Our university robotics laboratory teaches with small battery robots, and someone has to plug them in each night.
We want one self-charging robot that finds a wall outlet, plugs itself in and unplugs again, as a demonstration and teaching piece.

1. Quantity: one a year. It should be cheap, and our students must be able to see how it works and repair it with hand tools.
2. It finds a live outlet along a wall without marks or beacons.
3. The outlets are 120 V, 60 Hz, NEMA 1-15 pattern, in a raceway. They lie sideways: slots one above the other, 12.7 mm apart, the wide one on top. Their centre is 330 mm above the floor, give or take 5 mm between rooms. Cover plates are 70 mm high.
4. A worn outlet takes about 13 N to plug into, a new one up to 30 N. Pulling out takes as much.
5. Other plugs stand up to 80 mm out of the raceway. The robot must pass them as it travels.
6. Floors are level, smooth, clean and dry. Travel at 0.1 m/s or better.
7. Travelling, it fits under a 650 mm table and within 450 by 450 mm in plan.
8. Mass under 3 kg, so that one student can lift it.
9. An empty battery is full again within eight hours, on mains of 108 to 132 V.
10. The outlets have no earth. No live metal may be within reach of fingers, and parts that carry mains must be sold for that use. One hand switch stops all motion.

The maker is a prototype shop that machines, cuts and bends sheet, welds, works wood and plastics, prints, and builds electronics. Founders, moulders, coaters and mail-order component dealers are within easy reach.

## Design

**What 30 N does to a light robot**

The hard part is pushing against a wall at 330 mm height with a robot under 3 kg. I budget 2.2 kg (21.6 N); it may grow to 2.5 kg. I estimate the centre of mass 122 mm from the outer edge of the track farther from the wall. The weight then backs 21.6 × 122 / 331 = 8 N, or 9 N at 2.5 kg. Beyond that the robot starts to rear.

By then the blades are in their slots, and these hold the plug down. Moments about the track's edge give 331 P = 122 W + 385 V, where V is the slots' downward force and P the push, including slot friction of 0.3 V. For a 30 N outlet, V is 25.5 N and P is 38 N. The floor must hold 38 N sideways under 47 N of load: friction of 0.8. A 13 N outlet needs 0.54. These figures shape the undercarriage and the arm.

**Which way to face the wall**

| Choice | Taken | Weighed against it |
|---|---|---|
| Approach | Drive along the wall, push sideways | Drive head-on into the outlet: two track servos at a rated 0.15 N m on a 20.5 mm radius give 15 N, half of what is needed |
| Undercarriage | Two rubber-padded tracks | Two wheels and castors: castors carry weight but roll sideways, and no grip can be spared |
| Reach | Arm that folds up | Fixed arm: its tip would travel a few millimetres off the raceway and hit the first plug |
| Push | Crank and rod | Rack and pinion: strong enough, but teeth must be cut or bought; a crank is a disc with a hole |
| Guide | Ball guide | Plain slide: the rod runs 34 mm to one side, so 38 N presses 32 N on each end of a 40 mm slide, and at friction 0.2 some 13 N is lost |

The tracks stand at y = ±95 mm and run along the wall. Each has a nine-tooth sprocket on a continuous-rotation servo, and an identical wheel as idler. At 55 rpm, 9 × 14 mm a turn gives 0.115 m/s. The price is a short footprint: the tracks lie flat over only 70 mm.

**Two decks, a mast and a cross block**

The lower deck carries tracks, terminals and the servos' supply. The upper one, 250 mm across, carries battery, transformer and arm. Five spacers join them, four of them before and behind the arm's legs, where the push comes down. A pine beam on two legs raises the arm's swing axis to 331 mm, so the level plug is at outlet height. Two pine posts hold the camera at the back, looking over the lowered arm.

**An arm that makes its own stops**

One metal-geared servo swings the arm through 100 degrees. Arm and plug weigh about 0.34 kg with their centre near 90 mm out: 0.3 N m, against 0.8 N m rated. The servo has no brake, so the level arm lies on an M5 screw in an aluminium rest. This matters more in docking: V acts 210 mm from the axis and the screw stands at 54 mm, so the screw carries about 100 N. Without it the servo would have to hold 25.5 × 0.21 = 5.4 N m; as it is, its shaft takes about half of the 75 N that pulls the swing axis upwards. In the 12 × 6 mm rest, 34 mm beyond its support, that is 100 × 34 / 72 = 47 MPa. One turn of the screw moves the plug about 3 mm in height.

The second servo turns a 20 mm crank. Worst is mid-stroke: 38 N × 20 mm = 0.76 N m, just inside the rated 0.8, with 1.8 at stall on a low pack. The stroke is 26.8 mm, plus 4.4 mm further out to make up for flexing.

Pulling out must not drag the robot to the wall. The arm's bed therefore runs on as a tongue, 196 mm from the swing axis. The ram draws the blade tips back to 194 mm, behind the tongue. Once the pull has closed the last 3 to 9 mm of gap, the tongue pushes on the cover plate and the force closes within the arm. It bears 26 to 32 mm below the plug's centre; the plate ends at 35 mm.

**Finding the slots**

A camera alone would have to search the whole wall. A whip antenna over a copper disc picks up the mains field and leads to live wiring; the camera then finds the outlet. One range sensor watches the wall and one the way ahead. The raised arm blocks the camera's view, so the arm is lowered first and the robot creeps into line.

**Mains to battery**

Plug, cord, socket, fuse holder and a class II transformer are bought. Low voltage starts at the transformer's output. The charger gives 0.52 A, of which the controller takes 0.12 A with the camera asleep. A 1.5 Ah pack then needs 1.5 × 1.4 / 0.40 = 5.3 h. At 108 V I expect 0.40 A in all, and so 7.5 h.

**One robot, no tooling**

| Pieces | Material | Process | What it asks of the shape |
|---|---|---|---|
| Decks | ABS, 5 mm | routed | rounded windows |
| Track frames, brackets, post caps | aluminium 5052 | laser, brake | one bend each |
| Spacers, idler axles | aluminium 6061 | turned | tapped ends |
| Arm rest | aluminium 6061 | sawn, drilled, tapped | plain bar |
| Posts, legs, beam | pine | sawn, drilled, painted | straight cuts |
| Cheeks, bed, web, rod, arm plate | acrylic | laser | flat; tabs locate the box for cementing |
| Servo wheels | acetal, 3 mm | laser, reamed | flat |
| Sprockets, ram | acetal | milled | cut from one side; the ram then drilled and tapped |
| Carrier | polycarbonate | routed | takes a tapped edge |
| Plug cap | PA12 | printed | hollow, with bosses |
| Link and pivot bushes | brass | turned | one flange |
| Antenna insulator and washer, skids | acetal | turned | round; the skids tapped at one end |
| Disc | copper-clad FR4 | routed | copper left whole |
| Sensor pad; board pad | plywood; foam | laser | flat |
| Five circuit boards | FR4 | etched | hand-soldered |

Servos, tracks, ball guide, camera, plug, battery and transformer are bought.

**Leads that must move**

The push servo's lead hangs in a loop that gives slack for the swing. A rubber band holds the mains cord to the arm, and spare cord lies in a tied hank. A clamp takes any pull on the mains leads before it reaches the transformer's tags. The controller's connectors differ wherever their pins do.

**Putting it together**

The lower deck is fitted out first, with skids and tracks. The upper deck gets posts, legs, transformer and antenna on the bench, then goes onto the spacers. Beam, boards, arm, ram and camera follow; battery and charger board come last. The battery lifts out of a strap, and each servo is held by four screws and its horn screw. The swing servo leaves with its bracket, once the arm is off.

**Check against the brief**

The model that follows still lacks four changes asked for below. All four hold up its release.

| Need | Verdict |
|---|---|
| Finds an outlet | To be tested, and with it the parking: the cover plate must lie 199 to 205 mm from the swing axis, and near 200 for a stiff outlet, since the robot gives way by an estimated 5 mm |
| Outlet height 330 ± 5 mm | Met: the stop screw gives at least 10 mm either way, set by hand in each room. At the lowest outlet the plug enters 1.6 degrees off square; to be tested. Sideways slots: met, as the level arm holds the blades one above the other, 12.7 mm apart, the 7.9 mm one on top |
| Push 30 N | Crank to be tested: 0.76 N m before friction in its bushes and guide and the spring of the sleeve asked for below, against 0.8 rated and 1.8 at stall on a low pack. Floor grip to be tested: it needs 0.8, a little more against that spring, and on a slippery floor the robot will not dock. To be tested too: the track servo's shaft, which takes about half of the 38 N endwise |
| Pull 30 N | Force closes within the arm; to be tested. As the arm then lifts, the tongue's lower corner swings out to 198.6 mm and pushes the robot back about 3 mm |
| Pass plugs 80 mm out | Met travelling: 102 mm from disc to cover plate. Missed during the last creep, with the arm down: the camera must move to one side, to see the outlet past the raised arm, so that the arm comes down only when in line. Its place and aim have to be worked out |
| 0.1 m/s | 0.115 at the servos' stated speed; under load to be tested |
| 650 mm high, 450 mm square | Met: 550 mm; about 390 by 320 mm with its leads |
| Under 3 kg | Met by estimate, 2.2 to 2.5 kg |
| Charge in 8 h | To be tested: 5.3 h, 7.5 h on low mains, by estimate and only with the camera asleep. Missed at 132 V, where the charger's regulator may reach 122 °C, near its limit: it needs a larger heat sink that stays safe to touch. How large is still open, and it takes room at the back |
| Mains safety | Bought parts, shrouded tags; insulation to be tested. Missed while the plug is half in: its blades can then be live and within reach, as with any plug of this pattern. A softly sprung insulating sleeve must close them in, from before they touch the contacts until they are out again; its travel is not yet settled, and its spring adds to the push |
| Stop switch | The lower toggle cuts all servos: met for tracks and push. A half-raised arm then has only gear friction to hold it; to be tested |
| Cheap | Not costed: bought parts and shop hours must be priced before release |
| Open to view, repaired by hand | Met for what is screwed on; the arm's box is cemented, so a broken plate means a new box |

The weakest point after grip is balance. With the centre of mass an estimated 198 mm up and 26 mm behind the front of the tracks' flat run, the robot would tip forward at about 7.5 degrees on its tracks alone. It needs gentle starts and stops, under 0.1 g, and cannot take ramps. Level floors allow that, but a knock could still topple it. Two skids under the lower deck, 3 mm clear of the floor and 50 mm ahead of the flat run, therefore catch it at about 3 degrees. It then topples forward only beyond 21 degrees, from (26 + 50) / 198. Nothing catches it backward: there a knock can still topple it, at about 12.5 degrees, from (70 - 26) / 198. That stays open until a second pair of skids is added behind the flat run.

design.py (build123d, millimetres) builds the pieces and their assembly, and ends with product, the parts list, where each made piece names the folder of its shop programs. Its other words: bodies: what moves as one, the first standing still; joins: how the copies of a body hold; joints: a tree, each at 0 in the pose drawn; stops: copies that meet at the end of a range; loops: pins that close a linkage; couples: gears, screws, belts and cables; rolls: how it runs on the floor; cables: drawn only; order: each copy with the way it comes from, and how far; show: about six seconds of the product at work; along: threaded on before the wire is fixed; in_place: wound, tied or threaded where it sits; yearly: how many are made in a year; spec: the ratings, loads, sizes and flows of such a product; drives: what moves each axis; tools: tool points with their payload. Part 1 of 3:

FILE: design.py
"""Self-charging robot: two link tracks, two decks, a camera mast, a field antenna, and an arm that swings down and pushes a mains plug into an outlet."""

import math

from build123d import *


X, Y, Z = Vector(1, 0, 0), Vector(0, 1, 0), Vector(0, 0, 1)
UP = (Align.CENTER, Align.CENTER, Align.MIN)
DOWN = (Align.CENTER, Align.CENTER, Align.MAX)
SIDES = (-1, 1)

# Holes for standard screws
M2_CLEAR, M3_CLEAR, M4_CLEAR = 2.2, 3.4, 4.5
M3_SINK, WOOD4_SINK = 6.8, 8.1
WOOD3_PILOT, WOOD35_PILOT, WOOD35_CLEAR, WOOD4_PILOT = 2.0, 2.4, 3.9, 2.8
WASHER_T, M2_WASHER_T = 0.8, 0.3

DECK_T = 5
LOWER_TOP, SPACER_L = 60, 111
LOWER_UNDER = LOWER_TOP - DECK_T
UPPER_UNDER = LOWER_TOP + SPACER_L
UPPER_TOP = UPPER_UNDER + DECK_T
UPPER_D = 250
LOWER_W, LOWER_L, LOWER_CORNER_D = 226, 246, 274
WINDOW_R = 10
SPACER_D, SPACER_TAP, SPACER_CHAMFER = 8, 13, 0.5

# Standard hobby servo: 40.6 x 20 case, holes 48 x 10, 6 mm spline; z = 0 is the underside of its flange.
# Each goes into its window from behind, top first, so that its lead passes through nothing
SERVO_L, SERVO_W, SERVO_BELOW, SERVO_ABOVE = 40.6, 20, 26.5, 9
SERVO_SHAFT, SERVO_FLANGE_L, SERVO_FLANGE_T = 10, 54, 2.5
SERVO_HOLES = [(-SERVO_SHAFT + i * 24, j * 5) for i in SIDES for j in SIDES]  # their rubber grommets and eyelets are part of the flange
SERVO_WINDOW = (SERVO_L + 0.6, SERVO_W + 0.6)
GROMMET, GROMMET_Z = (3, 6, 4), 4 - SERVO_BELOW
SPLINE_D, SPLINE_TEETH, SPLINE_FROM, SPLINE_TO = 5.9, 24, 11.5, 15
HORN_D, HORN_T, HORN_FACE, HORN_PILOT_D, HORN_PILOT_H, HORN_BOLT_R = 20, 2, 16.5, 6, 1.5, 7.5
HORN_BOLTS = [(0, j * HORN_BOLT_R) for j in SIDES]
WHEEL_BORE = 6.1

# Tracks
LINK_PITCH, TEETH, LINK_T, TRACK_W, TRACK_PIN_D = 14, 9, 7, 20, 2
TREAD_L, TREAD_T = 10.4, 1  # a rubber pad on each link
PITCH_R = LINK_PITCH / 2 / math.sin(math.pi / TEETH)
AXLE_X, AXLE_Z = 3 * LINK_PITCH, PITCH_R + LINK_T / 2
TRACK_Y = 95  # the far track is the near one turned half round
SPROCKET_T, TOOTH_T, DRUM_D, TOOTH_TIP_D, SPROCKET_TURN = 12, 6, 34.3, 43, -50
GAP_ROOT_R, GAP_ROOT_W, GAP_FLARE, GAP_FILLET = 17.2, 4.6, 30, 2.5  # the teeth taper, so that the links swing on and off them freely
DRIVE_Y = TRACK_Y - TOOTH_T / 2 - HORN_FACE
FRAME_T, FRAME_L, FRAME_H, FRAME_FLANGE, FRAME_WINDOW = 2, 128, 46, 22, (30, 26)
FRAME_Y = DRIVE_Y + SERVO_FLANGE_T + FRAME_T
FRAME_SCREW_Y, FRAME_SCREW_X, FRAME_SPACER_X = 65, (-53, -26.5, 53), 26.5
TENSION_SLOT = 4
AXLE_D, JOURNAL_D, AXLE_FLOAT, AXLE_TAP, AXLE_CHAMFER = 12, 6, 0.2, 8.5, 0.3
IDLER_FACE = TRACK_Y - TOOTH_T / 2 - FRAME_Y
AXLE_SHOULDER = IDLER_FACE - AXLE_FLOAT
AXLE_L = IDLER_FACE + SPROCKET_T + AXLE_FLOAT

# Skids, just clear of the floor and ahead of the tracks' flat run: they catch the robot when it tips forward
SKID_D, SKID_ROUND, SKID_GAP, SKID_AHEAD = 12, 4, 3, 50
SKID_L = LOWER_UNDER - SKID_GAP
SKIDS = [(2.5 * LINK_PITCH + SKID_AHEAD, i * TRACK_Y) for i in SIDES]

# Mast and camera
POST_D, POST_X, POST_Y, POST_TOP = 15, 26, -106, 480
POST_SOCKET, POST_SEAT_D = 2, POST_D + 0.2
POST_L = POST_TOP - UPPER_TOP + POST_SOCKET
SHEET_T = 1.5
CAP_W, CAP_L, CAP_H = 14, 28, 63
CAP_BACK = POST_Y + 20
PCB_T, BOARD_HOLE = 1.6, 3.2
CAMERA_W, CAMERA_H, CAMERA_Z, CAMERA_HOLE_Z = 59, 57, 447.5, 23.5
CAMERA_STANDOFF, CAMERA_STANDOFF_D = 3, 5  # nylon spacers keep the camera's solder joints off the bare caps
CAMERA_Y = CAP_BACK - SHEET_T - CAMERA_STANDOFF
PIN_PITCH = 2.54
LENS_DIP = 19  # over the lowered arm, the lens sees the outlet's face plate round the plug

# Cross block
BLOCK_L, BLOCK_W, BLOCK_T, BLOCK_Y, BLOCK_TOP = 152, 38, 19, 73, 287
LEG_L, LEG_X = BLOCK_TOP - BLOCK_T - UPPER_TOP, (BLOCK_L - BLOCK_T) / 2
LEG_HOLE_Y, DOWEL_D, DOWEL_L = 8, 6, 25
PLATE_L, PLATE_W, ACRYLIC_T, PLATE_SCREW_X = 136, 34, 3, 55
PLATE_TOP = BLOCK_TOP + ACRYLIC_T
LEG_SPACERS = [(i * x, y) for x, y in ((LEG_X, 45), (62, 99)) for i in SIDES]  # before and behind each leg
SPACERS = [(FRAME_SPACER_X, -FRAME_SCREW_Y), *LEG_SPACERS]

# Arm: a servo swings it level, and a second one pushes the plug out by a crank. Its own frame has the swing axis as x and the plug's axis as z
SWING_Y, SWING_Z, LEAN = 70, 331, 10
SWING_RANGE, SWING_SPARE = 90 + LEAN, 5  # level on its stop screw, and the room to set this lower
SWING_SERVO_X, PUSH_SERVO_X = 14, -20
WHEEL_D, WHEEL_T, CRANK_R = 60, 3, 20
RIGHT_CHEEK_X = SWING_SERVO_X + HORN_FACE + WHEEL_T
LEFT_CHEEK_X = PUSH_SERVO_X - SERVO_FLANGE_T - ACRYLIC_T  # its outer face
CHEEK_FRONT, CHEEK_BACK, CHEEK_TOP, CHEEK_BOSS_R, CHEEK_KNEE, CHEEK_WAIST, CHEEK_STEP = -31, 37, 93.5, 19, 36, 24, 48
WEB_Z, WEB_TAB, BED_TAB, BED_TAB_Z, TAB_PLAY = (40, 90), 18, 12, (60, 82), 0.2
WEB_WINDOW, CHEEK_WINDOW_D, CHEEK_WINDOW_Y = (38, 28), 34, -3
CRANK_Y, CRANK_Z, CRANK_ANGLE, CRANK_SPARE = -16, 55, 48, 23
CRANK_RANGE = 180 - 2 * CRANK_ANGLE
CRANK_PIN, CRANK_PIN_OUT = [(CRANK_Y + CRANK_R * math.sin(a), CRANK_Z + CRANK_R * math.cos(a))
                            for a in (math.radians(CRANK_ANGLE), math.radians(CRANK_ANGLE - CRANK_SPARE))]
CRANK_X = PUSH_SERVO_X - HORN_FACE
BUSH_L, BUSH_FLANGE_T, BUSH_PLAY = 3.5, 0.8, 0.06
LINK_BORE, PIVOT_BORE, STOP_R, PIVOT_FLOAT = 4, 5, 12, 1  # the left cheek finds its own place along its bushes
BUSH_FLOAT, BUSH_H, PIVOT_L = (BUSH_L - ACRYLIC_T) / 2, BUSH_L + BUSH_FLANGE_T, ACRYLIC_T + 2 * PIVOT_FLOAT
CARRIER_Z, CARRIER_T, CARRIER_W = 121, 6, 34
CARRIER_END = CRANK_X + BUSH_H + BUSH_FLANGE_T
CARRIER_L = -2 * CARRIER_END
WRIST_PIN, WRIST_TAP = (CRANK_PIN[0], CARRIER_Z + CARRIER_T / 2), 9
ROD_L, ROD_W = WRIST_PIN[1] - CRANK_PIN[1], 8
STROKE = 2 * (CRANK_PIN[1] - CRANK_Z)
OVERTRAVEL = CRANK_PIN_OUT[1] + math.sqrt(ROD_L ** 2 - (WRIST_PIN[0] - CRANK_PIN_OUT[0]) ** 2) - WRIST_PIN[1]  # makes up for what the robot gives way
RAM_W = 10
RAM_BACK, RAM_TAIL, RAM_SOCKET, RAM_SCREW_Y, RAM_TAP, RAIL_TAP = 16, 46, 2, (0, 11), 13, 9
RAM_TOP = CARRIER_Z + RAM_SOCKET

# Ball guide MGN9H, without play: its rail goes with the ram, and its carriage stands on the arm's bed
RAIL_W, RAIL_H, RAIL_L, RAIL_PITCH, RAIL_SEAT, RAIL_Z = 9, 6.5, 75, 20, 3, 83
RAIL_HOLES = [(0, (k - 1.5) * RAIL_PITCH) for k in range(4)]
RAIL_SCREWS = RAIL_HOLES[:-1]
CARRIAGE_W, CARRIAGE_L, CARRIAGE_STEEL, CARRIAGE_H, CARRIAGE_GAP, CARRIAGE_TAP, CARRIAGE_Z = 20, 39.9, 29.9, 10, 2, 3, 72
CARRIAGE_HOLES = [(i * 7.5, j * 8) for i in SIDES for j in SIDES]

# The bed runs on behind the plug as a stripper: its tip meets the face plate while the ram draws the blades out
BED_T, STRIPPER_W, STRIPPER_TIP, STRIPPER_FORK = 6, 22, 196, (10, 22)
BED_BACK = RAM_BACK + CARRIAGE_H + BED_T

# The level arm lies on a screw in the end of its rest
REST_W, REST_T, REST_Y, REST_SCREW_Y, LEVEL_STOP_Y, LEVEL_STOP_L = 12, 6, (58, 130), 8, SWING_Y + 54, 20
REST_SCREWS = [(0, j * REST_SCREW_Y) for j in SIDES]

BRACKET_W, BRACKET_SCREW_Y, BRACKET_TOP_R, PIVOT_T = 32, 8, 8, 3
SERVO_FOOT, SERVO_FOOT_SCREW, PIVOT_FOOT, PIVOT_FOOT_SCREW = 20, 13, 26, 19
SWING_H = SWING_Z - PLATE_TOP
SERVO_BRACKET_X = SWING_SERVO_X + SERVO_FLANGE_T
PIVOT_BRACKET_X = LEFT_CHEEK_X + ACRYLIC_T + PIVOT_FLOAT + PIVOT_T
BRACKET_SCREWS = [(x, SWING_Y - BLOCK_Y + j * BRACKET_SCREW_Y) for x in (SERVO_BRACKET_X + SERVO_FOOT_SCREW, PIVOT_BRACKET_X - PIVOT_FOOT_SCREW) for j in SIDES]

# Swivel plug, set into a ribbed cap; blades to NEMA 1-15P
PLUG_RIM_D, PLUG_RIM_H, PLUG_CAP_D, PLUG_CAP_H, PLUG_TAIL_D, PLUG_PIVOT = 50, 3.4, 44, 24, 20, 58
PLUG_VENT = (10, -12)
PLUG_CAP_WALL, PLUG_TAIL_Z, PLUG_GLUE, PLUG_BOSS_D, PLUG_PILOT = 1.6, 11, 0.15, 7, (2.4, 12)
PLUG_SCREWS = [(i * 11.5, j * 11.5) for i in SIDES for j in SIDES]  # on a square, so that the plug can be turned for an upright outlet
LOCK_Y, LOCK_L, LOCK_PITCH, LOCK_TURNS, INSERT_D, INSERT_L = 15.5, 35, 0.7, 16.5, 5, 8  # a jack screw under the block locks the swivel straight
PLUG_BLOCK_W, PLUG_BLOCK_D, PLUG_BLOCK_UNDER, PLUG_FACE = 31.4, 30, -4.5, 19.5
BLADE_T, BLADE_L, BLADE_ROOT, BLADE_PITCH, LIVE_W, NEUTRAL_W = 1.5, 16.5, 5, 12.7, 6.35, 7.9
BLADE_BEVEL = (0.55, 2)  # on both faces of a tip, it leads the blade into its slot

# Field sensor
DISC_D, DISC_T, DISC_AT, DISC_LEAD = 154, PCB_T, (154, 90), (-23, -18)
DISC_SCREWS = [(110, 38), (102, 54)]
DISC_HOLES = [(x - DISC_AT[0], y - DISC_AT[1]) for x, y in DISC_SCREWS]
INSULATOR_D, INSULATOR_T, INSULATOR_NECK, INSULATOR_HOLE = 10, 2, 6, 6.2
ANTENNA_D, ANTENNA_KNUCKLE, ANTENNA_LEAN, ANTENNA_TUBE, ANTENNA_L = 6, 15, 7, 194, 305

# Supply
BATTERY_L, BATTERY_W, BATTERY_H, BATTERY_CAP = 135, 47, 24, 10
BATTERY_AT, BATTERY_TURN = (-46, -48), -13
STRAP_AT, STRAP_W, STRAP_T, STRAP_SLOT = 36, 12, 1, (13, 2)
CORE_W, CORE_D, CORE_H, CORE_AT = 44, 38, 38, (84, -31)
CORE_STUDS, STUD_L = [(i * 14, 0) for i in SIDES], 10
CLAMP_AT, CLAMP_H, CLAMP_WAY, CLAMP_HOLES = (42, -20), 4, (5, 2.1), [(0, j * 6.5) for j in SIDES]
SOCKET_AT, SOCKET_L, SOCKET_W, SOCKET_Z, OUTLET_X = (89, 10), 62, 21, 14, (-8, 17)
SOCKET_EYE_X = -25
PLUG_BODY_L, MAINS_FUSE_L, SPLICE_L, CAMERA_SPLICE_L, CONNECTOR_L, LEAD_PLUG_L = 18, 30, 40, 16, 22, 28
PACK_FUSE_L, THERMISTOR_L, THERMISTOR_T = 13, 12, 2
STRIP_PITCH, STRIP_WAYS, STRIP_W, STRIP_BASE, STRIP_ROW, STRIP_AT = 9.525, 6, 22, 6, 4, (36, -111)
STRIP_END = (STRIP_WAYS + 1) * STRIP_PITCH / 2
SWITCH_AXIS, SWITCH_BRACKET_W, SWITCH_BRACKET_H, SWITCH_FOOT, SWITCH_SCREWS, SWITCH_THROW = 10, 15, 18, 32, (20, 27), 25
LOWER_SWITCH_AT, UPPER_SWITCH_AT, UPPER_SWITCH_TURN = (-41, -113), (-72, -105), -28
ANGLE_W, ANGLE_L, ANGLE_HOLE = 9, 14, 9.5
RANGER_HOLES, RANGER_EAR_T, FRONT_RANGER_AT = 37, 1.5, (113, -22)  # Sharp GP2D12
PAD_L, PAD_H, PAD_T, PAD_X, PAD_TOP = 46, 28, 2, -35, 293
WALL_RANGER_Z = BLOCK_TOP - BLOCK_T / 2  # a second range sensor watches the wall

# Etched boards, each about the middle of its underside; the places of the parts that stand out
CHARGER_W, CHARGER_H, CHARGER_GROOVE, CHARGER_PAD = 68, 137, 2, (64, 8, 2)
CHARGER_Y = POST_Y - POST_D / 2 - CHARGER_PAD[2]
CHARGER_Z = UPPER_TOP - CHARGER_GROOVE + CHARGER_H / 2
RELAY_AT, RELAY_W, RELAY_L, RELAY_H, CHARGER_SINK_AT = (11, -36), 21.5, 28, 35, (26, 9)
TIE_Z, TIE_W, TIE_T = 287, 4.8, 1.2
CORD_D, CORD_X, HANK_W, HANK_H, HANK_AT = 3, 8, 24, 22, (-66, 6)
CONTROLLER_W, CONTROLLER_H, CONTROLLER_X, CONTROLLER_Z = 152, 94, -4, 224
CONTROLLER_HOLES = [(x - CONTROLLER_X, y) for x, y in ((-LEG_X, 26), (-LEG_X, -39), (LEG_X, -39))]
AMPLIFIER_W, AMPLIFIER_H, AMPLIFIER_Y, AMPLIFIER_Z, STANDOFF_H = 64, 40, 80, 251, 6
AMPLIFIER_HOLES = [(2, 0), (2, -15)]
SOUNDER_AT, SOUNDER_D, SOUNDER_H, SOUNDER_LEAD = (-17, -4), 23, 10, (-20, 10.5)
POWER_W, POWER_H, POWER_AT, POWER_TURN, POWER_Z = 116, 32, (-103, -16), -5, 77
POWER_HOLES = [(x, LOWER_TOP + ANGLE_HOLE - POWER_Z) for x in (-38, 52)]
POWER_SINK_AT = (-44, 4)
SINK_W, SINK_D, SINK_H, SINK_T = 13, 14, 20, 1
FUSE_W, FUSE_H, FUSE_AT, FUSE_STANDOFF = 44, 38, (73, -19), 3
FUSE_HOLES = [(-17, -1), (17, 14)]

# Where the leads meet each board, mostly
CHARGER_LEADS = {"transformer": (-3, -57), "pack": (20, -15), "motors": (26, -24), "sense": (-2, -28), "ground": (26, -61), "hold": (-4, -12),
                 "link top": (12, 34.2), "link foot": (-3, -44), "ground top": (18, 38), "ground foot": (17.5, 6)}
CONTROLLER_LEADS = {"supply": (50, -30), "servos": (22, -41), "camera": (50, 14), "ahead": (50, -20), "wall": (50, 4), "amplifier": (50, -8),
     "field": (9, 11.5), "field ground": (17, 18.5), "thermistor": (36, -30)}
AMPLIFIER_LEADS = {"supply": (-30, 6), "sound": (-30, 2), "ground": (-30, -11), "field": (-30, -15), "antenna": (-6, -16), "disc": (-24, -17)}
POWER_LEADS = {"supply": (-54, 10), "ground": (48, 10), "near": (-50, -11), "far": (-27, -11), "swing": (-27, -2.5), "push": (-28, 6), "controller": (4, -1),
     "hold": (-29, 13)}
FUSE_LEADS = {"pack plus": (-15, -13), "pack minus": (-12, 8), "plus": (17, -3), "minus": (-4, 8)}


def place(at, z=Z, x=None):
    """The frame at a point whose z, and x if given, point that way."""
    return Plane(origin=at, z_dir=z, x_dir=x).location


def flat(frame, x=0, y=0):
    """Where a point of a frame lies in plan."""
    p = (frame * Pos(x, y)).position
    return p.X, p.Y


FLIP = Rot(180, 0, 0)
TRACK_SIDES = [Location(), Rot(0, 0, 180)]
DRIVES = [side * place((AXLE_X, -DRIVE_Y, AXLE_Z), -Y, X) for side in TRACK_SIDES]
IDLERS = [side * place((-AXLE_X, -FRAME_Y, AXLE_Z), -Y, X) for side in TRACK_SIDES]
TRACKS = [side * place((0, -TRACK_Y, AXLE_Z), -Y, X) for side in TRACK_SIDES]
ARM = Pos(0, SWING_Y, SWING_Z) * Rot(LEAN, 0, 0)
SWING_SERVO = place((SWING_SERVO_X, SWING_Y, SWING_Z), X, Z)
PUSH_SERVO = ARM * place((PUSH_SERVO_X, CRANK_Y, CRANK_Z), -X, -Z)
SERVOS = [*DRIVES, SWING_SERVO, PUSH_SERVO]
OUTPUTS = [*[d * Rot(0, 0, SPROCKET_TURN) for d in DRIVES], SWING_SERVO * Rot(0, 0, LEAN), PUSH_SERVO * Rot(0, 0, CRANK_ANGLE + 45)]
PLUG = ARM * Pos(0, 0, CARRIER_Z + CARRIER_T)
PLUG_HEAD = PLUG * Pos(0, 0, PLUG_PIVOT)
RAIL, CARRIAGE = [ARM * place((0, RAM_BACK, z), Y, -X) for z in (RAIL_Z, CARRIAGE_Z)]
CAMERA = place((0, CAMERA_Y, CAMERA_Z), -Y, X)
CHARGER = place((0, CHARGER_Y, CHARGER_Z), -Y, X)
CONTROLLER = place((CONTROLLER_X, BLOCK_Y - BLOCK_W / 2, CONTROLLER_Z), -Y, X)
AMPLIFIER = place((BLOCK_L / 2 + STANDOFF_H, AMPLIFIER_Y, AMPLIFIER_Z), X, Y)
POWER_FOOT = Pos(*POWER_AT, LOWER_TOP) * Rot(0, 0, POWER_TURN)
POWER = POWER_FOOT * place((0, 0, POWER_Z - LOWER_TOP), -X, -Y)
FUSE = Pos(*FUSE_AT, LOWER_TOP + FUSE_STANDOFF)
BATTERY = Pos(*BATTERY_AT, UPPER_TOP) * Rot(0, 0, BATTERY_TURN)
STRIP = Pos(*STRIP_AT, LOWER_TOP)
CORE, CLAMP, SOCKET = [Pos(*at, UPPER_TOP) for at in (CORE_AT, CLAMP_AT, SOCKET_AT)]
SOCKET_ANGLE = SOCKET * Pos(SOCKET_EYE_X, SOCKET_W / 2)
DISC = Pos(*DISC_AT, UPPER_TOP)
ANTENNA = DISC * Pos(0, 0, DISC_T + INSULATOR_T)
WALL_RANGER = place((PAD_X, BLOCK_Y + BLOCK_W / 2 + PAD_T, WALL_RANGER_Z), Y, -X)
FRONT_RANGER = place((*FRONT_RANGER_AT, LOWER_TOP + ANGLE_HOLE), X, Y)
SWITCH_BRACKETS = [Pos(*LOWER_SWITCH_AT, LOWER_TOP), Pos(*UPPER_SWITCH_AT, UPPER_UNDER) * Rot(0, 0, UPPER_SWITCH_TURN) * Rot(0, 180, 0)]
SWITCHES = [b * place((0, SHEET_T, SWITCH_AXIS), -Y, X) for b in SWITCH_BRACKETS]
ANGLES = [*[POWER_FOOT * Pos(0, -x) * Rot(0, 0, -90) for x, _ in POWER_HOLES],
          *[Pos(FRONT_RANGER_AT[0], FRONT_RANGER_AT[1] + j * RANGER_HOLES / 2, LOWER_TOP) * Rot(0, 0, 90) for j in SIDES]]
STRIP_HOLES = [flat(STRIP, i * STRIP_END, STRIP_ROW) for i in SIDES]
STRAP_SLOTS = [BATTERY * Pos(STRAP_AT, j * (BATTERY_W + STRAP_T) / 2, -UPPER_TOP) for j in SIDES]
LOWER_WINDOWS = [(Pos(0, 22), 104, 56), (Pos(0, 99), 100, 26), *[(Pos(i * 91, 55), 22, 50) for i in SIDES]]  # for cables and lightness
UPPER_WINDOWS = [(Pos(-2, 14), 60, 48), (Pos(0, 81), 100, 54), (BATTERY * Pos(-12, 0, -UPPER_TOP), 66, 28)]
FRAME_SCREWS = [*[flat(side, x, -FRAME_SCREW_Y) for side in TRACK_SIDES for x in FRAME_SCREW_X], (-FRAME_SPACER_X, FRAME_SCREW_Y)]
POSTS = [(i * POST_X, POST_Y) for i in SIDES]
LEG_SCREWS = [(i * LEG_X, BLOCK_Y + j * LEG_HOLE_Y) for i in SIDES for j in SIDES]
LOWER_HOLES = [*FRAME_SCREWS, *SPACERS, *SKIDS, *STRIP_HOLES, *[flat(SWITCH_BRACKETS[0], 0, y) for y in SWITCH_SCREWS],
               *[flat(a, 0, ANGLE_HOLE) for a in ANGLES], *[flat(FUSE, *p) for p in FUSE_HOLES]]
UPPER_HOLES = [*DISC_SCREWS, *[flat(SWITCH_BRACKETS[1], 0, y) for y in SWITCH_SCREWS], *[flat(CORE, *p) for p in CORE_STUDS],
               *[flat(CLAMP, *p) for p in CLAMP_HOLES], flat(SOCKET_ANGLE, 0, ANGLE_HOLE)]


def bore(at, along, d, depth, sink=None):
    """A drilled hole in the piece being built, entering at a point."""
    with Locations(place(at, -Vector(along))):
        if sink:
            CounterSinkHole(d / 2, sink / 2, depth, 90)
        else:
            Cylinder(d / 2, depth, align=DOWN, mode=Mode.SUBTRACT)


def bent_angle(width, foot, height, t, foot_r=1, top_r=1):
    """A strip bent about x at a radius of t, its free corners rounded: the foot lies along +y on z = 0, and the web stands on y = 0."""
    with BuildPart() as angle:
        with BuildSketch(Plane.YZ) as section:
            Polygon((0, 0), (foot, 0), (foot, t), (t, t), (t, height), (0, height), align=None)
            fillet(section.vertices().sort_by_distance((t, t))[0], t)
            fillet(section.vertices().sort_by_distance((0, 0))[0], 2 * t)
        extrude(amount=width / 2, both=True)
        fillet(angle.edges().filter_by(Axis.Z).group_by(Axis.Y)[-1], foot_r)
        fillet(angle.edges().filter_by(Axis.Y).group_by(Axis.Z)[-1], top_r)
    return angle.part


# Chassis

def deck_windows(windows):
    with BuildSketch() as cut_outs:
        for at, length, width in windows:
            with Locations(at):
                RectangleRounded(length, width, WINDOW_R)
    return cut_outs.sketch


def make_lower_deck():
    with BuildPart() as deck:
        with BuildSketch():
            Rectangle(LOWER_W, LOWER_L)
            Circle(LOWER_CORNER_D / 2, mode=Mode.INTERSECT)
        extrude(amount=DECK_T)
        extrude(deck_windows(LOWER_WINDOWS), DECK_T, mode=Mode.SUBTRACT)
        with Locations(LOWER_HOLES):
            Hole(M3_CLEAR / 2)
    return deck.part


def charger_slot():
    with BuildSketch() as slot:
        with Locations((0, CHARGER_Y - PCB_T / 2)):
            SlotCenterToCenter(CHARGER_W, PCB_T + 0.4)
    return slot.sketch


def make_upper_deck():
    with BuildPart() as deck:
        Cylinder(UPPER_D / 2, DECK_T, align=UP)
        with BuildSketch(Plane.XY.offset(DECK_T)):  # seats of the posts and of the charger board
            with Locations(POSTS):
                Circle(POST_SEAT_D / 2)
        extrude(amount=-POST_SOCKET, mode=Mode.SUBTRACT)
        with BuildSketch(Plane.XY.offset(DECK_T)):
            add(charger_slot())
        extrude(amount=-CHARGER_GROOVE, mode=Mode.SUBTRACT)
        extrude(deck_windows(UPPER_WINDOWS), DECK_T, mode=Mode.SUBTRACT)
        with BuildSketch():
            with Locations(STRAP_SLOTS):
                SlotOverall(*STRAP_SLOT)
        extrude(amount=DECK_T, mode=Mode.SUBTRACT)
        with Locations(UPPER_HOLES):
            Hole(M3_CLEAR / 2)
        for x, y in SPACERS:
            bore((x, y, DECK_T), -Z, M3_CLEAR, DECK_T, M3_SINK)
        for x, y in POSTS + LEG_SCREWS:
            bore((x, y, 0), Z, M4_CLEAR, DECK_T, WOOD4_SINK)
    return deck.part


def make_spacer():
    with BuildPart() as spacer:
        Cylinder(SPACER_D / 2, SPACER_L, align=UP)
        chamfer(spacer.edges().filter_by(GeomType.CIRCLE), SPACER_CHAMFER)
        for z, way in ((0, Z), (SPACER_L, -Z)):
            bore((0, 0, z), way, 3, SPACER_TAP)
            bore((0, 0, z), way, 2.5, SPACER_TAP + 2)
    return spacer.part


def make_skid():
    """Stands on its rounded foot."""
    with BuildPart() as skid:
        Cylinder(SKID_D / 2, SKID_L, align=UP)
        fillet(skid.edges().filter_by(GeomType.CIRCLE).sort_by(Axis.Z)[0], SKID_ROUND)
        bore((0, 0, SKID_L), -Z, 3, SPACER_TAP)
        bore((0, 0, SKID_L), -Z, 2.5, SPACER_TAP + 2)
    return skid.part


def make_track_frame():
    """Upside down: the flange lies on z = 0 against the deck, and the web stands on y = 0."""
    axle = LOWER_UNDER - AXLE_Z
    with BuildPart() as frame:
        add(bent_angle(FRAME_L, FRAME_FLANGE, FRAME_H, FRAME_T, 3, 3))
        with BuildSketch(Plane.XZ):
            with Locations((SERVO_SHAFT - AXLE_X, axle)):
                RectangleRounded(*SERVO_WINDOW, 1)
            with Locations([(-AXLE_X - x, axle + y) for x, y in SERVO_HOLES]):
                Circle(M3_CLEAR / 2)
            with Locations((AXLE_X, axle)):
                SlotCenterToCenter(TENSION_SLOT, M4_CLEAR)
            with Locations((FRAME_WINDOW[0] / 2, FRAME_H / 2 + FRAME_T)):
                RectangleRounded(*FRAME_WINDOW, 6)
        extrude(amount=-FRAME_T, mode=Mode.SUBTRACT)
        for x in (*FRAME_SCREW_X, FRAME_SPACER_X):
            bore((x, FRAME_Y - FRAME_SCREW_Y, 0), Z, M3_CLEAR, FRAME_T)
    return frame.part


def tooth_gap():
    """Its flat root lies on the x axis, and its flanks flare outward."""
    mouth = TOOTH_TIP_D / 2 + 1
    half = GAP_ROOT_W / 2 + (mouth - GAP_ROOT_R) * math.tan(math.radians(GAP_FLARE))
    with BuildSketch() as gap:
        Polygon((GAP_ROOT_R, -GAP_ROOT_W / 2), (mouth, -half), (mouth, half), (GAP_ROOT_R, GAP_ROOT_W / 2), align=None)
        fillet(gap.vertices().group_by(Axis.X)[0], GAP_FILLET)
    return gap.sketch


def make_sprocket():
    """Drives on a servo horn, or idles on an axle; a tooth points along x."""
    gap = tooth_gap()
    with BuildPart() as wheel:
        with BuildSketch():
            Circle(TOOTH_TIP_D / 2)
            with PolarLocations(0, TEETH, 180 / TEETH):
                add(gap, mode=Mode.SUBTRACT)
        extrude(amount=TOOTH_T)
        Cylinder(DRUM_D / 2, SPROCKET_T, align=UP)
        Hole(WHEEL_BORE / 2)
        with Locations(HORN_BOLTS):
            Hole(M2_CLEAR / 2)
    return wheel.part


def make_idler_axle():
    with BuildPart() as axle:
        Cylinder(AXLE_D / 2, AXLE_SHOULDER, align=UP)
        Cylinder(JOURNAL_D / 2, AXLE_L, align=UP)
        ends = axle.edges().filter_by(GeomType.CIRCLE).sort_by(Axis.Z)
        chamfer([ends[0], ends[-1]], AXLE_CHAMFER)
        bore((0, 0, 0), Z, 4, AXLE_TAP)
        bore((0, 0, 0), Z, 3.3, AXLE_TAP + 2)
        bore((0, 0, AXLE_L), -Z, 3, AXLE_TAP)
        bore((0, 0, AXLE_L), -Z, 2.5, AXLE_TAP + 2)
    return axle.part


def track_pins():
    """The hinge lines of a track in order, a link apart."""
    step = 360 / TEETH
    turn = [(AXLE_X + PITCH_R * math.cos(a), PITCH_R * math.sin(a)) for a in (math.radians(90 - k * step) for k in range(5))]
    top = [(k * LINK_PITCH, PITCH_R) for k in range(-2, 3)]
    ground = [((2.5 - k) * LINK_PITCH, -PITCH_R) for k in range(6)]
    return [*top, *turn, *ground, *[(-x, y) for x, y in reversed(turn)]]


def track_links():
    """The middle of each link; its y points out of the track."""
    pins = [Vector(p) for p in track_pins()]
    return [Location((a + b) / 2, math.degrees(math.atan2((b - a).Y, (b - a).X))) for a, b in zip(pins, pins[1:] + pins[:1])]


def make_track():
    """Its hinged links are one piece here"""
    with BuildPart() as track:
        with BuildSketch():
            with Locations(track_pins()):
                Circle(LINK_T / 2 - 0.5)
            with Locations(track_links()):
                Rectangle(LINK_PITCH, LINK_T - 3)
                with Locations((0, LINK_T / 2 - TREAD_T)):
                    Trapezoid(LINK_PITCH - 1.4, LINK_T - 3 - TREAD_T, 75, align=(Align.CENTER, Align.MAX))
            with Locations(track_pins()):
                Circle(TRACK_PIN_D / 2, mode=Mode.SUBTRACT)
        extrude(amount=TRACK_W / 2, both=True)
        with Locations(track_links()):  # a window in each link takes a tooth
            Box(LINK_PITCH - LINK_T + 1.4, LINK_T, TOOTH_T + 0.6, mode=Mode.SUBTRACT)
    return track.part


def make_track_treads():
    """The pads of all the links of a track are one piece here"""
    with BuildPart() as treads:
        with BuildSketch():
            with Locations(track_links()):
                with Locations((0, (LINK_T - TREAD_T) / 2)):
                    Trapezoid(TREAD_L, TREAD_T, 75)
        extrude(amount=TRACK_W / 2, both=True)
    return treads.part


def make_track_pins():
    """Each joint has a pin in either knuckle, beside the teeth's lane; all the pins of a track are one piece here"""
    length = (TRACK_W - TOOTH_T) / 2 - 0.2
    with BuildPart() as pins:
        with Locations([(x, y, i * (TRACK_W + 0.4 - length) / 2) for x, y in track_pins() for i in SIDES]):
            Cylinder(TRACK_PIN_D / 2, length)
    return pins.part


# Servos

def spline():
    with BuildSketch(Plane.XY.offset(SPLINE_FROM)) as teeth:
        Polygon(*[Vector(SPLINE_D / 2 - 0.3 * (k % 2), 0).rotate(Axis.Z, k * 180 / SPLINE_TEETH) for k in range(2 * SPLINE_TEETH)], align=None)
    return teeth.sketch


def make_servo():
    with BuildPart() as case:
        with BuildSketch(Plane.XY.offset(-SERVO_BELOW)):
            with Locations((-SERVO_SHAFT, 0)):
                RectangleRounded(SERVO_L, SERVO_W, 2)
        extrude(amount=SERVO_BELOW + SERVO_ABOVE)
        chamfer(case.faces().sort_by(Axis.Z)[-1].edges(), 1)
        with BuildSketch(Plane.XY.offset(-SERVO_BELOW + 5), Plane.XY.offset(-3)):  # seams of the three-part case
            with Locations((-SERVO_SHAFT, 0)):
                Rectangle(SERVO_L + 1, SERVO_W + 1)
                RectangleRounded(SERVO_L - 0.6, SERVO_W - 0.6, 1.7, mode=Mode.SUBTRACT)
        extrude(amount=0.4, mode=Mode.SUBTRACT)
        with BuildSketch():
            with Locations((-SERVO_SHAFT, 0)):
                RectangleRounded(SERVO_FLANGE_L, SERVO_W - 2, 1.5)
            with Locations(SERVO_HOLES):
                Circle(M3_CLEAR / 2, mode=Mode.SUBTRACT)
        extrude(amount=SERVO_FLANGE_T)
        with Locations((SERVO_L / 2 - SERVO_SHAFT, 0, GROMMET_Z)):
            Box(*GROMMET, align=(Align.MIN, Align.CENTER, Align.CENTER))
        Cylinder(6.5, SERVO_ABOVE + 2, align=UP)
        bore((0, 0, SERVO_ABOVE + 2), -Z, 6.1, 8)
        for i in SIDES:
            for j in SIDES:
                bore((-SERVO_SHAFT + i * 17, j * 7, -SERVO_BELOW), Z, 3.6, 1.5)
    return case.part


def make_servo_output():
    with BuildPart() as shaft:
        with Locations((0, 0, SPLINE_FROM)):
            Cylinder(3, 8.4, align=DOWN)
        extrude(spline(), SPLINE_TO - SPLINE_FROM)
        bore((0, 0, SPLINE_TO), -Z, 2.5, 7)
    return shaft.part


def make_horn():
    with BuildPart() as horn:
        with Locations((0, 0, HORN_FACE)):
            Cylinder(HORN_D / 2, HORN_T, align=DOWN)
            Cylinder(4.5, HORN_FACE - SPLINE_FROM, align=DOWN)
            Cylinder(HORN_PILOT_D / 2, HORN_PILOT_H, align=UP)
        chamfer(horn.edges().sort_by(Axis.Z)[-1], 0.3)
        extrude(spline(), SPLINE_TO - SPLINE_FROM, mode=Mode.SUBTRACT)
        Hole(1.35)
        with Locations(HORN_BOLTS):
            Hole(M2_CLEAR / 2)
    return horn.part


# Mast and cross block

POST_HOLES = [dict(at=(0, 0, 0), along=(0, 0, 1), d=WOOD4_PILOT, depth=38), dict(at=(0, 0, POST_L), along=(0, 0, -1), d=WOOD3_PILOT, depth=16)]
BEAM_HOLES = [*[dict(at=(x, y - BLOCK_Y, 0), along=(0, 0, 1), d=DOWEL_D, depth=DOWEL_L / 2 + 0.5) for x, y in LEG_SCREWS],
              *[dict(at=(x, y, BLOCK_T), along=(0, 0, -1), d=WOOD3_PILOT, depth=17) for x, y in [*BRACKET_SCREWS, *[(i * PLATE_SCREW_X, 0) for i in SIDES]]],
              *[dict(at=(x, y, BLOCK_T), along=(0, 0, -1), d=WOOD35_PILOT, depth=17) for x, y in REST_SCREWS],
              *[dict(at=(PAD_X + i * RANGER_HOLES / 2, BLOCK_W / 2, BLOCK_T / 2), along=(0, -1, 0), d=WOOD3_PILOT, depth=14) for i in SIDES]]
LEG_HOLES = [*[dict(at=(0, j * LEG_HOLE_Y, 0), along=(0, 0, 1), d=WOOD4_PILOT, depth=36) for j in SIDES],
             *[dict(at=(0, j * LEG_HOLE_Y, LEG_L), along=(0, 0, -1), d=DOWEL_D, depth=DOWEL_L / 2 + 0.5) for j in SIDES]]


def leg_holes(side):
    """Besides screws and dowels, a leg has pilot holes for the boards on it."""
    holes = [dict(at=(0, -BLOCK_W / 2, CONTROLLER_Z + z - UPPER_TOP), along=(0, 1, 0), d=WOOD3_PILOT, depth=8) for x, z in CONTROLLER_HOLES if x * side > 0]
    if side > 0:
        holes += [dict(at=(BLOCK_T / 2, AMPLIFIER_Y + y - BLOCK_Y, AMPLIFIER_Z + z - UPPER_TOP), along=(-1, 0, 0), d=WOOD3_PILOT, depth=13)
             for y, z in AMPLIFIER_HOLES]
    return LEG_HOLES + holes


def make_post():
    with BuildPart() as post:
        Cylinder(POST_D / 2, POST_L, align=UP)
        for hole in POST_HOLES:
            bore(**hole)
    return post.part


CAP_HOLES = [(POST_TOP + SHEET_T - CAMERA_Z + j * CAMERA_HOLE_Z) for j in SIDES]


def make_post_cap():
    """Upside down: the top lies on z = 0, and the leg that carries the camera stands on y = 0."""
    with BuildPart() as cap:
        add(bent_angle(CAP_W, CAP_L, CAP_H, SHEET_T))
        bore((0, CAP_BACK - POST_Y, 0), Z, M3_CLEAR, SHEET_T)
        for z in CAP_HOLES:
            bore((0, 0, z), Y, M2_CLEAR, SHEET_T)
    return cap.part


def make_beam():
    with BuildPart() as beam:
        Box(BLOCK_L, BLOCK_W, BLOCK_T, align=UP)
        for hole in BEAM_HOLES:
            bore(**hole)
    return beam.part


def make_leg(side):
    with BuildPart() as leg:
        Box(BLOCK_T, BLOCK_W, LEG_L, align=UP)
        for hole in leg_holes(side):
            bore(**hole)
    return leg.part


def make_left_leg():
    return make_leg(-1)


def make_right_leg():
    return make_leg(1)


def make_dowel():
    with BuildPart() as dowel:
        Cylinder(DOWEL_D / 2 - 0.04, DOWEL_L)
        chamfer(dowel.edges().filter_by(GeomType.CIRCLE), 0.8)
    return dowel.part


def make_arm_plate():
    with BuildPart() as plate:
        with BuildSketch():
            RectangleRounded(PLATE_L, PLATE_W, 3)
            with Locations(*BRACKET_SCREWS, *[(i * PLATE_SCREW_X, 0) for i in SIDES]):
                Circle(M3_CLEAR / 2, mode=Mode.SUBTRACT)
            with Locations(REST_SCREWS):
                Circle(WOOD35_CLEAR / 2, mode=Mode.SUBTRACT)
        extrude(amount=ACRYLIC_T)
    return plate.part


def make_arm_rest():
    """y = 0 is the middle of the beam."""
    with BuildPart() as rest:
        with Locations((0, REST_Y[0] - BLOCK_Y)):
            Box(REST_W, REST_Y[1] - REST_Y[0], REST_T, align=(Align.CENTER, Align.MIN, Align.MIN))
        with Locations(REST_SCREWS):
            Hole(WOOD35_CLEAR / 2)
        bore((0, LEVEL_STOP_Y - BLOCK_Y, REST_T), -Z, 5, REST_T)
    return rest.part


# Arm

SERVO_BRACKET_H = SWING_H + 19
PIVOT_BRACKET_H = SWING_H + 8


def make_servo_bracket():
    with BuildPart() as bracket:
        add(bent_angle(BRACKET_W, SERVO_FOOT, SERVO_BRACKET_H, SHEET_T, 3, BRACKET_TOP_R))
        with BuildSketch(Plane.XZ):
            with Locations((0, SWING_H - SERVO_SHAFT)):
                RectangleRounded(*SERVO_WINDOW, 1, rotation=90)
            with Locations([(y, SWING_H + x) for x, y in SERVO_HOLES]):
                Circle(M3_CLEAR / 2)
        extrude(amount=-SHEET_T, mode=Mode.SUBTRACT)
        for j in SIDES:
            bore((j * BRACKET_SCREW_Y, SERVO_FOOT_SCREW, 0), Z, M3_CLEAR, SHEET_T)
    return bracket.part


def make_pivot_bracket():
    with BuildPart() as bracket:
        add(bent_angle(BRACKET_W, PIVOT_FOOT, PIVOT_BRACKET_H, PIVOT_T, 3, BRACKET_TOP_R))
        for z in (SWING_H, SWING_H - STOP_R):
            bore((0, 0, z), Y, 3, PIVOT_T)
        for j in SIDES:
            bore((j * BRACKET_SCREW_Y, PIVOT_FOOT_SCREW, 0), Z, M3_CLEAR, PIVOT_T)
    return bracket.part


def make_servo_wheel():
    """Carries the arm on the swing servo, and is the crank on the push servo."""
    with BuildPart() as wheel:
        with BuildSketch():
            Circle(WHEEL_D / 2)
            Circle(WHEEL_BORE / 2, mode=Mode.SUBTRACT)
            with Locations(HORN_BOLTS):
                Circle(M2_CLEAR / 2, mode=Mode.SUBTRACT)
            with PolarLocations(CRANK_R, 4, 45):
                Circle(M2_CLEAR / 2, mode=Mode.SUBTRACT)
        extrude(amount=WHEEL_T)
    return wheel.part


CHEEK_BOLTS = [(j * CRANK_R * math.sqrt(0.5), CRANK_R * math.sqrt(0.5)) for j in SIDES]


CHEEK_HEAD = [(CHEEK_FRONT, CHEEK_KNEE), (CHEEK_FRONT, CHEEK_TOP), (CHEEK_BACK, CHEEK_TOP), (CHEEK_BACK, CHEEK_STEP), (CHEEK_WAIST, CHEEK_STEP)]


def web_tab():
    with BuildSketch() as tab:
        with Locations((CHEEK_FRONT, sum(WEB_Z) / 2)):
            Rectangle(2 * ACRYLIC_T, WEB_TAB)
    return tab.sketch


def bed_slots():
    with BuildSketch() as slots:
        with Locations([(BED_BACK - BED_T / 2, z) for z in BED_TAB_Z]):
            Rectangle(BED_T + TAB_PLAY, BED_TAB + TAB_PLAY)
    return slots.sketch


def make_left_cheek():
    """Holds the push servo and turns on the pivot; one end of its curved slot stops the raised arm."""
    with BuildPart() as cheek:
        with BuildSketch() as outline:
            with BuildLine():
                Polyline((-CHEEK_BOSS_R, 0), *CHEEK_HEAD, (CHEEK_WAIST, 14), (CHEEK_BOSS_R, 0))
                CenterArc((0, 0), CHEEK_BOSS_R, 180, 180)
            make_face()
            fillet(outline.vertices().filter_by_position(Axis.Y, CHEEK_STEP, CHEEK_TOP), 3)
            add(web_tab())
            add(bed_slots(), mode=Mode.SUBTRACT)
            Circle(PIVOT_BORE / 2, mode=Mode.SUBTRACT)
            SlotArc(Edge.make_circle(STOP_R, start_angle=270 - LEAN, end_angle=270 - LEAN + SWING_RANGE + SWING_SPARE), PIVOT_BORE + 0.2, mode=Mode.SUBTRACT)
            with Locations((CRANK_Y, CRANK_Z + SERVO_SHAFT)):
                RectangleRounded(*SERVO_WINDOW, 1, rotation=90, mode=Mode.SUBTRACT)
            with Locations([(CRANK_Y + y, CRANK_Z - x) for x, y in SERVO_HOLES]):
                Circle(M3_CLEAR / 2, mode=Mode.SUBTRACT)
        extrude(amount=ACRYLIC_T)
    return cheek.part


def make_right_cheek():
    with BuildPart() as cheek:
        with BuildSketch() as outline:
            Polygon(*reversed(CHEEK_HEAD), (-22, 10), (CHEEK_WAIST, 10), align=None)
            fillet(outline.vertices(), 3)
            add(web_tab())
            add(bed_slots(), mode=Mode.SUBTRACT)
            with Locations(CHEEK_BOLTS):
                Circle(M2_CLEAR / 2, mode=Mode.SUBTRACT)
            with Locations((CHEEK_WINDOW_Y, sum(WEB_Z) / 2)):
                Circle(CHEEK_WINDOW_D / 2, mode=Mode.SUBTRACT)
        extrude(amount=ACRYLIC_T)
    return cheek.part


def make_arm_web():
    """Joins the cheeks' front edges, and with the bed closes the arm to a box."""
    left, right = LEFT_CHEEK_X, RIGHT_CHEEK_X + ACRYLIC_T
    with BuildPart() as web:
        with BuildSketch():
            with Locations(((left + right) / 2, sum(WEB_Z) / 2)):
                Rectangle(right - left, WEB_Z[1] - WEB_Z[0])
                SlotOverall(*WEB_WINDOW, mode=Mode.SUBTRACT)
            with Locations([(x, sum(WEB_Z) / 2) for x in (left, right)]):
                Rectangle(2 * ACRYLIC_T, WEB_TAB + TAB_PLAY, mode=Mode.SUBTRACT)
        extrude(amount=ACRYLIC_T)
    return web.part


def make_arm_bed():
    """The fork in its tip passes the blades of a folded plug."""
    left, right, half = LEFT_CHEEK_X + ACRYLIC_T, RIGHT_CHEEK_X, STRIPPER_W / 2
    with BuildPart() as bed:
        with BuildSketch() as outline:
            Polygon((left, CHEEK_STEP), (right, CHEEK_STEP), (right, CHEEK_TOP), (half, CHEEK_TOP), (half, STRIPPER_TIP), (-half, STRIPPER_TIP),
                    (-half, CHEEK_TOP), (left, CHEEK_TOP), align=None)
            fillet([outline.vertices().sort_by_distance((i * half, CHEEK_TOP))[0] for i in SIDES], 8)
            with Locations((0, STRIPPER_TIP)):
                RectangleRounded(STRIPPER_FORK[0], 2 * STRIPPER_FORK[1], 3, mode=Mode.SUBTRACT)
            fillet(outline.vertices().group_by(Axis.Y)[-1], 1)
            with Locations([(x, z) for x in (left, right) for z in BED_TAB_Z]):
                Rectangle(2 * ACRYLIC_T, BED_TAB)
            with Locations([(x, CARRIAGE_Z + y) for x, y in CARRIAGE_HOLES]):
                Circle(M3_CLEAR / 2, mode=Mode.SUBTRACT)
        extrude(amount=BED_T)
    return bed.part


def rail_section(grow=0):
    with BuildSketch(Plane.XZ) as section:
        Rectangle(RAIL_W + 2 * grow, RAIL_H + grow, align=(Align.CENTER, Align.MIN))
        with Locations([(i * RAIL_W / 2, RAIL_H - 2) for i in SIDES]):  # the balls' grooves
            Circle(0.9 - grow, mode=Mode.SUBTRACT)
    return section.sketch

def make_guide_rail():
    with BuildPart() as rail:
        extrude(rail_section(), RAIL_L / 2, both=True)
        with Locations([(x, y, RAIL_H) for x, y in RAIL_HOLES]):
            CounterBoreHole(1.75, 3, RAIL_H - RAIL_SEAT)
    return rail.part


def make_guide_carriage():
    """z = 0 is the foot of its rail."""
    with BuildPart() as carriage:
        with Locations((0, 0, CARRIAGE_GAP)):
            Box(CARRIAGE_W, CARRIAGE_STEEL, CARRIAGE_H - CARRIAGE_GAP, align=UP)
            Box(CARRIAGE_W - 0.6, CARRIAGE_L, CARRIAGE_H - CARRIAGE_GAP - 0.3, align=UP)  # end caps and wipers
        extrude(rail_section(0.02), CARRIAGE_L / 2, both=True, mode=Mode.SUBTRACT)
        for x, y in CARRIAGE_HOLES:
            bore((x, y, CARRIAGE_H), -Z, 3, CARRIAGE_TAP)
    return carriage.part


RAM_HOLES = [*[dict(at=(y, RAM_TOP, RAM_W / 2), along=(0, -1, 0), tap=4, d=3.3, tap_depth=RAM_TAP) for y in RAM_SCREW_Y],
             *[dict(at=(RAM_BACK, RAIL_Z + z, RAM_W / 2), along=(-1, 0, 0), tap=3, d=2.5, tap_depth=RAIL_TAP) for _, z in RAIL_SCREWS]]


def ram_outline():
    with BuildSketch() as outline:
        with Locations((-RAM_W / 2, RAM_TAIL)):
            Rectangle(RAM_W / 2 + RAM_BACK, RAM_TOP - RAM_TAIL, align=(Align.MIN, Align.MIN))
    return outline.sketch


def make_ram():
    """On its side."""
    with BuildPart() as ram:
        extrude(ram_outline(), RAM_W)
        for hole in RAM_HOLES:
            bore(hole["at"], hole["along"], hole["tap"], hole["tap_depth"])
            bore(hole["at"], hole["along"], hole["d"], hole["tap_depth"] + 2)
    return ram.part


RELIEF_D = 3.2  # in the corners of the ram's socket
CARRIER_RELIEFS = [(i * RAM_W / 2, -RAM_W / 2) for i in SIDES]


def carrier_outline():
    with BuildSketch() as outline:
        RectangleRounded(CARRIER_L, CARRIER_W, 2)
    return outline.sketch


def ram_socket():
    """It runs out through the carrier's back edge."""
    with BuildSketch() as socket:
        with Locations((0, -(RAM_W + TAB_PLAY) / 2)):
            Rectangle(RAM_W + TAB_PLAY, RAM_W + CARRIER_W / 2, align=(Align.CENTER, Align.MIN))
    return socket.sketch


def make_carrier():
    with BuildPart() as carrier:
        extrude(carrier_outline(), CARRIER_T)
        with Locations(CARRIER_RELIEFS):
            Hole(RELIEF_D / 2)
        extrude(ram_socket(), RAM_SOCKET, mode=Mode.SUBTRACT)
        with Locations([(0, y) for y in RAM_SCREW_Y]):
            Hole(M4_CLEAR / 2)
        with Locations(PLUG_SCREWS):
            Hole(M3_CLEAR / 2)
        bore((CARRIER_END, WRIST_PIN[0], CARRIER_T / 2), X, 2, WRIST_TAP)
        bore((CARRIER_END, WRIST_PIN[0], CARRIER_T / 2), X, 1.6, WRIST_TAP + 2)
    return carrier.part


def make_connecting_rod():
    with BuildPart() as rod:
        with BuildSketch():
            with Locations((0, ROD_L / 2)):
                SlotCenterToCenter(ROD_L, ROD_W, rotation=90)
            with Locations((0, 0), (0, ROD_L)):
                Circle(LINK_BORE / 2, mode=Mode.SUBTRACT)
        extrude(amount=ACRYLIC_T)
    return rod.part


def flanged_bush(hole, d, length, flange_d, flange_t):
    with BuildPart() as bush:
        Cylinder(d / 2, length, align=UP)
        chamfer(bush.edges().sort_by(Axis.Z)[0], 0.2)
        with Locations((0, 0, length)):
            Cylinder(flange_d / 2, flange_t, align=UP)
        Hole(hole / 2)
    return bush.part


LINK_BUSH = dict(hole=2.1, d=LINK_BORE - BUSH_PLAY, length=BUSH_L, flange_d=6.5, flange_t=BUSH_FLANGE_T)
PIVOT_BUSH = dict(hole=3.1, d=PIVOT_BORE - BUSH_PLAY, length=PIVOT_L, flange_d=8, flange_t=BUSH_FLANGE_T)
INSULATOR = dict(hole=3.2, d=INSULATOR_NECK, length=DISC_T + 1, flange_d=INSULATOR_D, flange_t=INSULATOR_T)


def make_link_bush():
    return flanged_bush(**LINK_BUSH)


def make_pivot_bush():
    return flanged_bush(**PIVOT_BUSH)


# Swivel plug

def make_plug_cap():
    """Hollow, with a sleeve for the plug's tail and bosses for its screws and the insert"""
    r, top, wall, sleeve = PLUG_RIM_D / 2, PLUG_CAP_D / 2, PLUG_CAP_WALL, PLUG_TAIL_D / 2 + PLUG_GLUE
    with BuildPart() as cap:
        with BuildSketch(Plane.XZ) as profile:
            Polygon((r - 1 - wall, 0), (r - 1, 0), (r, 1), (r, PLUG_RIM_H - 1.4), (r - 0.7, PLUG_RIM_H - 0.7), (r, PLUG_RIM_H), (top, PLUG_CAP_H),
                    (sleeve + 0.6, PLUG_CAP_H), (sleeve, PLUG_CAP_H - 0.6), (sleeve, PLUG_TAIL_Z), (sleeve - 1.5, PLUG_TAIL_Z - 1.5),
                    (sleeve + wall, PLUG_TAIL_Z - 1.5), (sleeve + wall, PLUG_CAP_H - wall), (top - wall, PLUG_CAP_H - wall),
                    (r - 1 - wall, PLUG_RIM_H + 3), align=None)
            fillet(profile.vertices().sort_by_distance((top, PLUG_CAP_H))[0], 4)
            fillet(profile.vertices().sort_by_distance((top - wall, PLUG_CAP_H - wall))[0], 4 - wall)
        revolve(axis=Axis.Z)
        slope = math.degrees(math.atan2(r - top, PLUG_CAP_H - PLUG_RIM_H))
        with Locations([Rot(0, 0, side - 98 + (k - 3.5) * 4) * Pos(r, 0, PLUG_RIM_H) * Rot(0, -slope, 0) for side in (0, 180) for k in range(8)]):  # grip grooves
            Box(0.8, 0.7, 18.5, align=UP, mode=Mode.SUBTRACT)
        with Locations(PLUG_SCREWS):
            Cylinder(PLUG_BOSS_D / 2, PLUG_CAP_H - wall / 2, align=UP)
        with Locations((0, LOCK_Y, PLUG_CAP_H - wall / 2)):
            Cylinder(INSERT_D - 0.5, INSERT_L + 1, align=DOWN)
        for x, y in PLUG_SCREWS:
            bore((x, y, 0), Z, *PLUG_PILOT)
        bore((0, LOCK_Y, PLUG_CAP_H), -Z, INSERT_D, INSERT_L + 3)
        bore((*PLUG_VENT, PLUG_CAP_H), -Z, 2, 1)
    return cap.part


def make_plug_base():
    """The plug's fork on its round tail; z = 0 is the foot of the cap."""
    fork, swept = PLUG_BLOCK_W / 2 + 0.3, math.hypot(PLUG_BLOCK_D / 2, PLUG_BLOCK_UNDER) + 0.1
    with BuildPart() as base:
        with Locations((0, 0, PLUG_TAIL_Z - PLUG_GLUE)):
            Cylinder(PLUG_TAIL_D / 2, 24, align=UP)
        with BuildSketch(Plane.XY.offset(34)):
            RectangleRounded(2 * fork, 22, 4)
        extrude(amount=PLUG_PIVOT + PLUG_BLOCK_UNDER - 34 - 0.02)
        with Locations((0, PLUG_BLOCK_UNDER - 0.02, PLUG_PIVOT - swept)):  # the block folds into this step
            Box(2 * fork, 20, 20, align=(Align.CENTER, Align.MIN, Align.MIN), mode=Mode.SUBTRACT)
        with Locations([(i * x, -11, 34) for i in SIDES for x in (6.5, 8.2, 9.9)]):
            Box(0.6, 0.8, 20, align=UP, mode=Mode.SUBTRACT)
        for i in SIDES:
            with BuildSketch(Plane.YZ.offset(i * (fork - 2))):
                with Locations((0, 39.5)):
                    RectangleRounded(11, 6, 2)
            extrude(amount=i * 3)
            with BuildSketch(Plane.YZ.offset(i * fork)):
                with Locations((0, (PLUG_PIVOT + 45) / 2)):
                    SlotCenterToCenter(PLUG_PIVOT - 45, 11, rotation=90)
            extrude(amount=i * 2.4)
            with Locations(place((i * fork, 0, PLUG_PIVOT), i * X)):
                Cylinder(5, 6.6, align=UP)
            fillet(base.faces().filter_by(Plane.YZ).sort_by(Axis.X, reverse=i < 0)[-1].edges(), 1.5)
            with Locations(place((i * fork, 0, PLUG_PIVOT), i * X)):
                Cylinder(1.7, 8.8, align=UP)
            fillet(base.faces().filter_by(Plane.YZ).sort_by(Axis.X, reverse=i < 0)[-1].edges(), 1.2)
            bore((i * fork, 0, PLUG_PIVOT), i * X, 5.1, 3.1)
    return base.part


def make_plug_block():
    """About its pivot."""
    rows = [(PLUG_BLOCK_UNDER, 27, PLUG_BLOCK_D), (4, PLUG_BLOCK_W - 0.2, PLUG_BLOCK_D), (13, 30, PLUG_BLOCK_D), (PLUG_FACE, 25, PLUG_BLOCK_D)]
    with BuildPart() as block:
        for z, w, d in rows:
            with BuildSketch(Plane.XY.offset(z)):
                RectangleRounded(w, d, 3)
        loft()
        with BuildSketch(Plane.YZ) as side:
            Polygon((-PLUG_BLOCK_D / 2 - 1, PLUG_BLOCK_UNDER - 1), (PLUG_BLOCK_D / 2 - 0.1, PLUG_BLOCK_UNDER - 1), (PLUG_BLOCK_D / 2 - 0.1, PLUG_FACE + 1),
                    (-10.5, PLUG_FACE + 1), (-PLUG_BLOCK_D / 2 - 1, PLUG_FACE - 3), align=None)
        extrude(amount=PLUG_BLOCK_W, both=True, mode=Mode.INTERSECT)
        with BuildSketch(Plane.XZ.offset(PLUG_BLOCK_D / 2 - 0.5)):  # snap-on cover, its two latch tongues, and the lip under it
            with Locations((0, 6.5)):
                RectangleRounded(22, 18, 1)
                with Locations((0, 9), (0, -9)):
                    Rectangle(4.4, 8, mode=Mode.SUBTRACT)
                with Locations((0, 7.8), (0, -8.4)):
                    Rectangle(3.2, 4)
            with Locations((0, PLUG_BLOCK_UNDER + 0.9)):
                Rectangle(20, 1)
        extrude(amount=1.3)
        with Locations([(i * 7.5, 12, PLUG_FACE - 0.8) for i in SIDES]):
            Box(5, 3, 1.6, align=UP)
        with Locations(Rot(0, 90, 0)):
            Cylinder(2.5, PLUG_BLOCK_W + 6.6)
        for j, w in ((-1, NEUTRAL_W), (1, LIVE_W)):
            with Locations((0, j * BLADE_PITCH / 2, PLUG_FACE)):
                Box(w, BLADE_T, BLADE_ROOT, align=DOWN, mode=Mode.SUBTRACT)
    return block.part


def blade(width):
    with BuildPart() as part:
        with BuildSketch(Plane.XZ) as outline:
            with Locations((0, -BLADE_ROOT)):
                Rectangle(width, BLADE_L + BLADE_ROOT, align=(Align.CENTER, Align.MIN))
            fillet(outline.vertices().group_by(Axis.Y)[-1], 2)
        extrude(amount=BLADE_T / 2, both=True)
        thin, run = BLADE_BEVEL
        with BuildSketch(Plane.YZ):
            for j in SIDES:
                Polygon((j * BLADE_T / 2, BLADE_L - run), (j * BLADE_T / 2, BLADE_L), (j * (BLADE_T / 2 - thin), BLADE_L), align=None)
        extrude(amount=width, both=True, mode=Mode.SUBTRACT)
    return part.part


def make_live_blade():
    return blade(LIVE_W)


def make_neutral_blade():
    return blade(NEUTRAL_W)


# Camera: z = 0 is the back of its board, and the lens looks along -z

CAMERA_HOLES = [(i * POST_X, j * CAMERA_HOLE_Z) for i in SIDES for j in SIDES]
CAMERA_BUS = [((k - 7.5) * PIN_PITCH, 22.8 + j * PIN_PITCH / 2) for k in range(16) for j in SIDES]
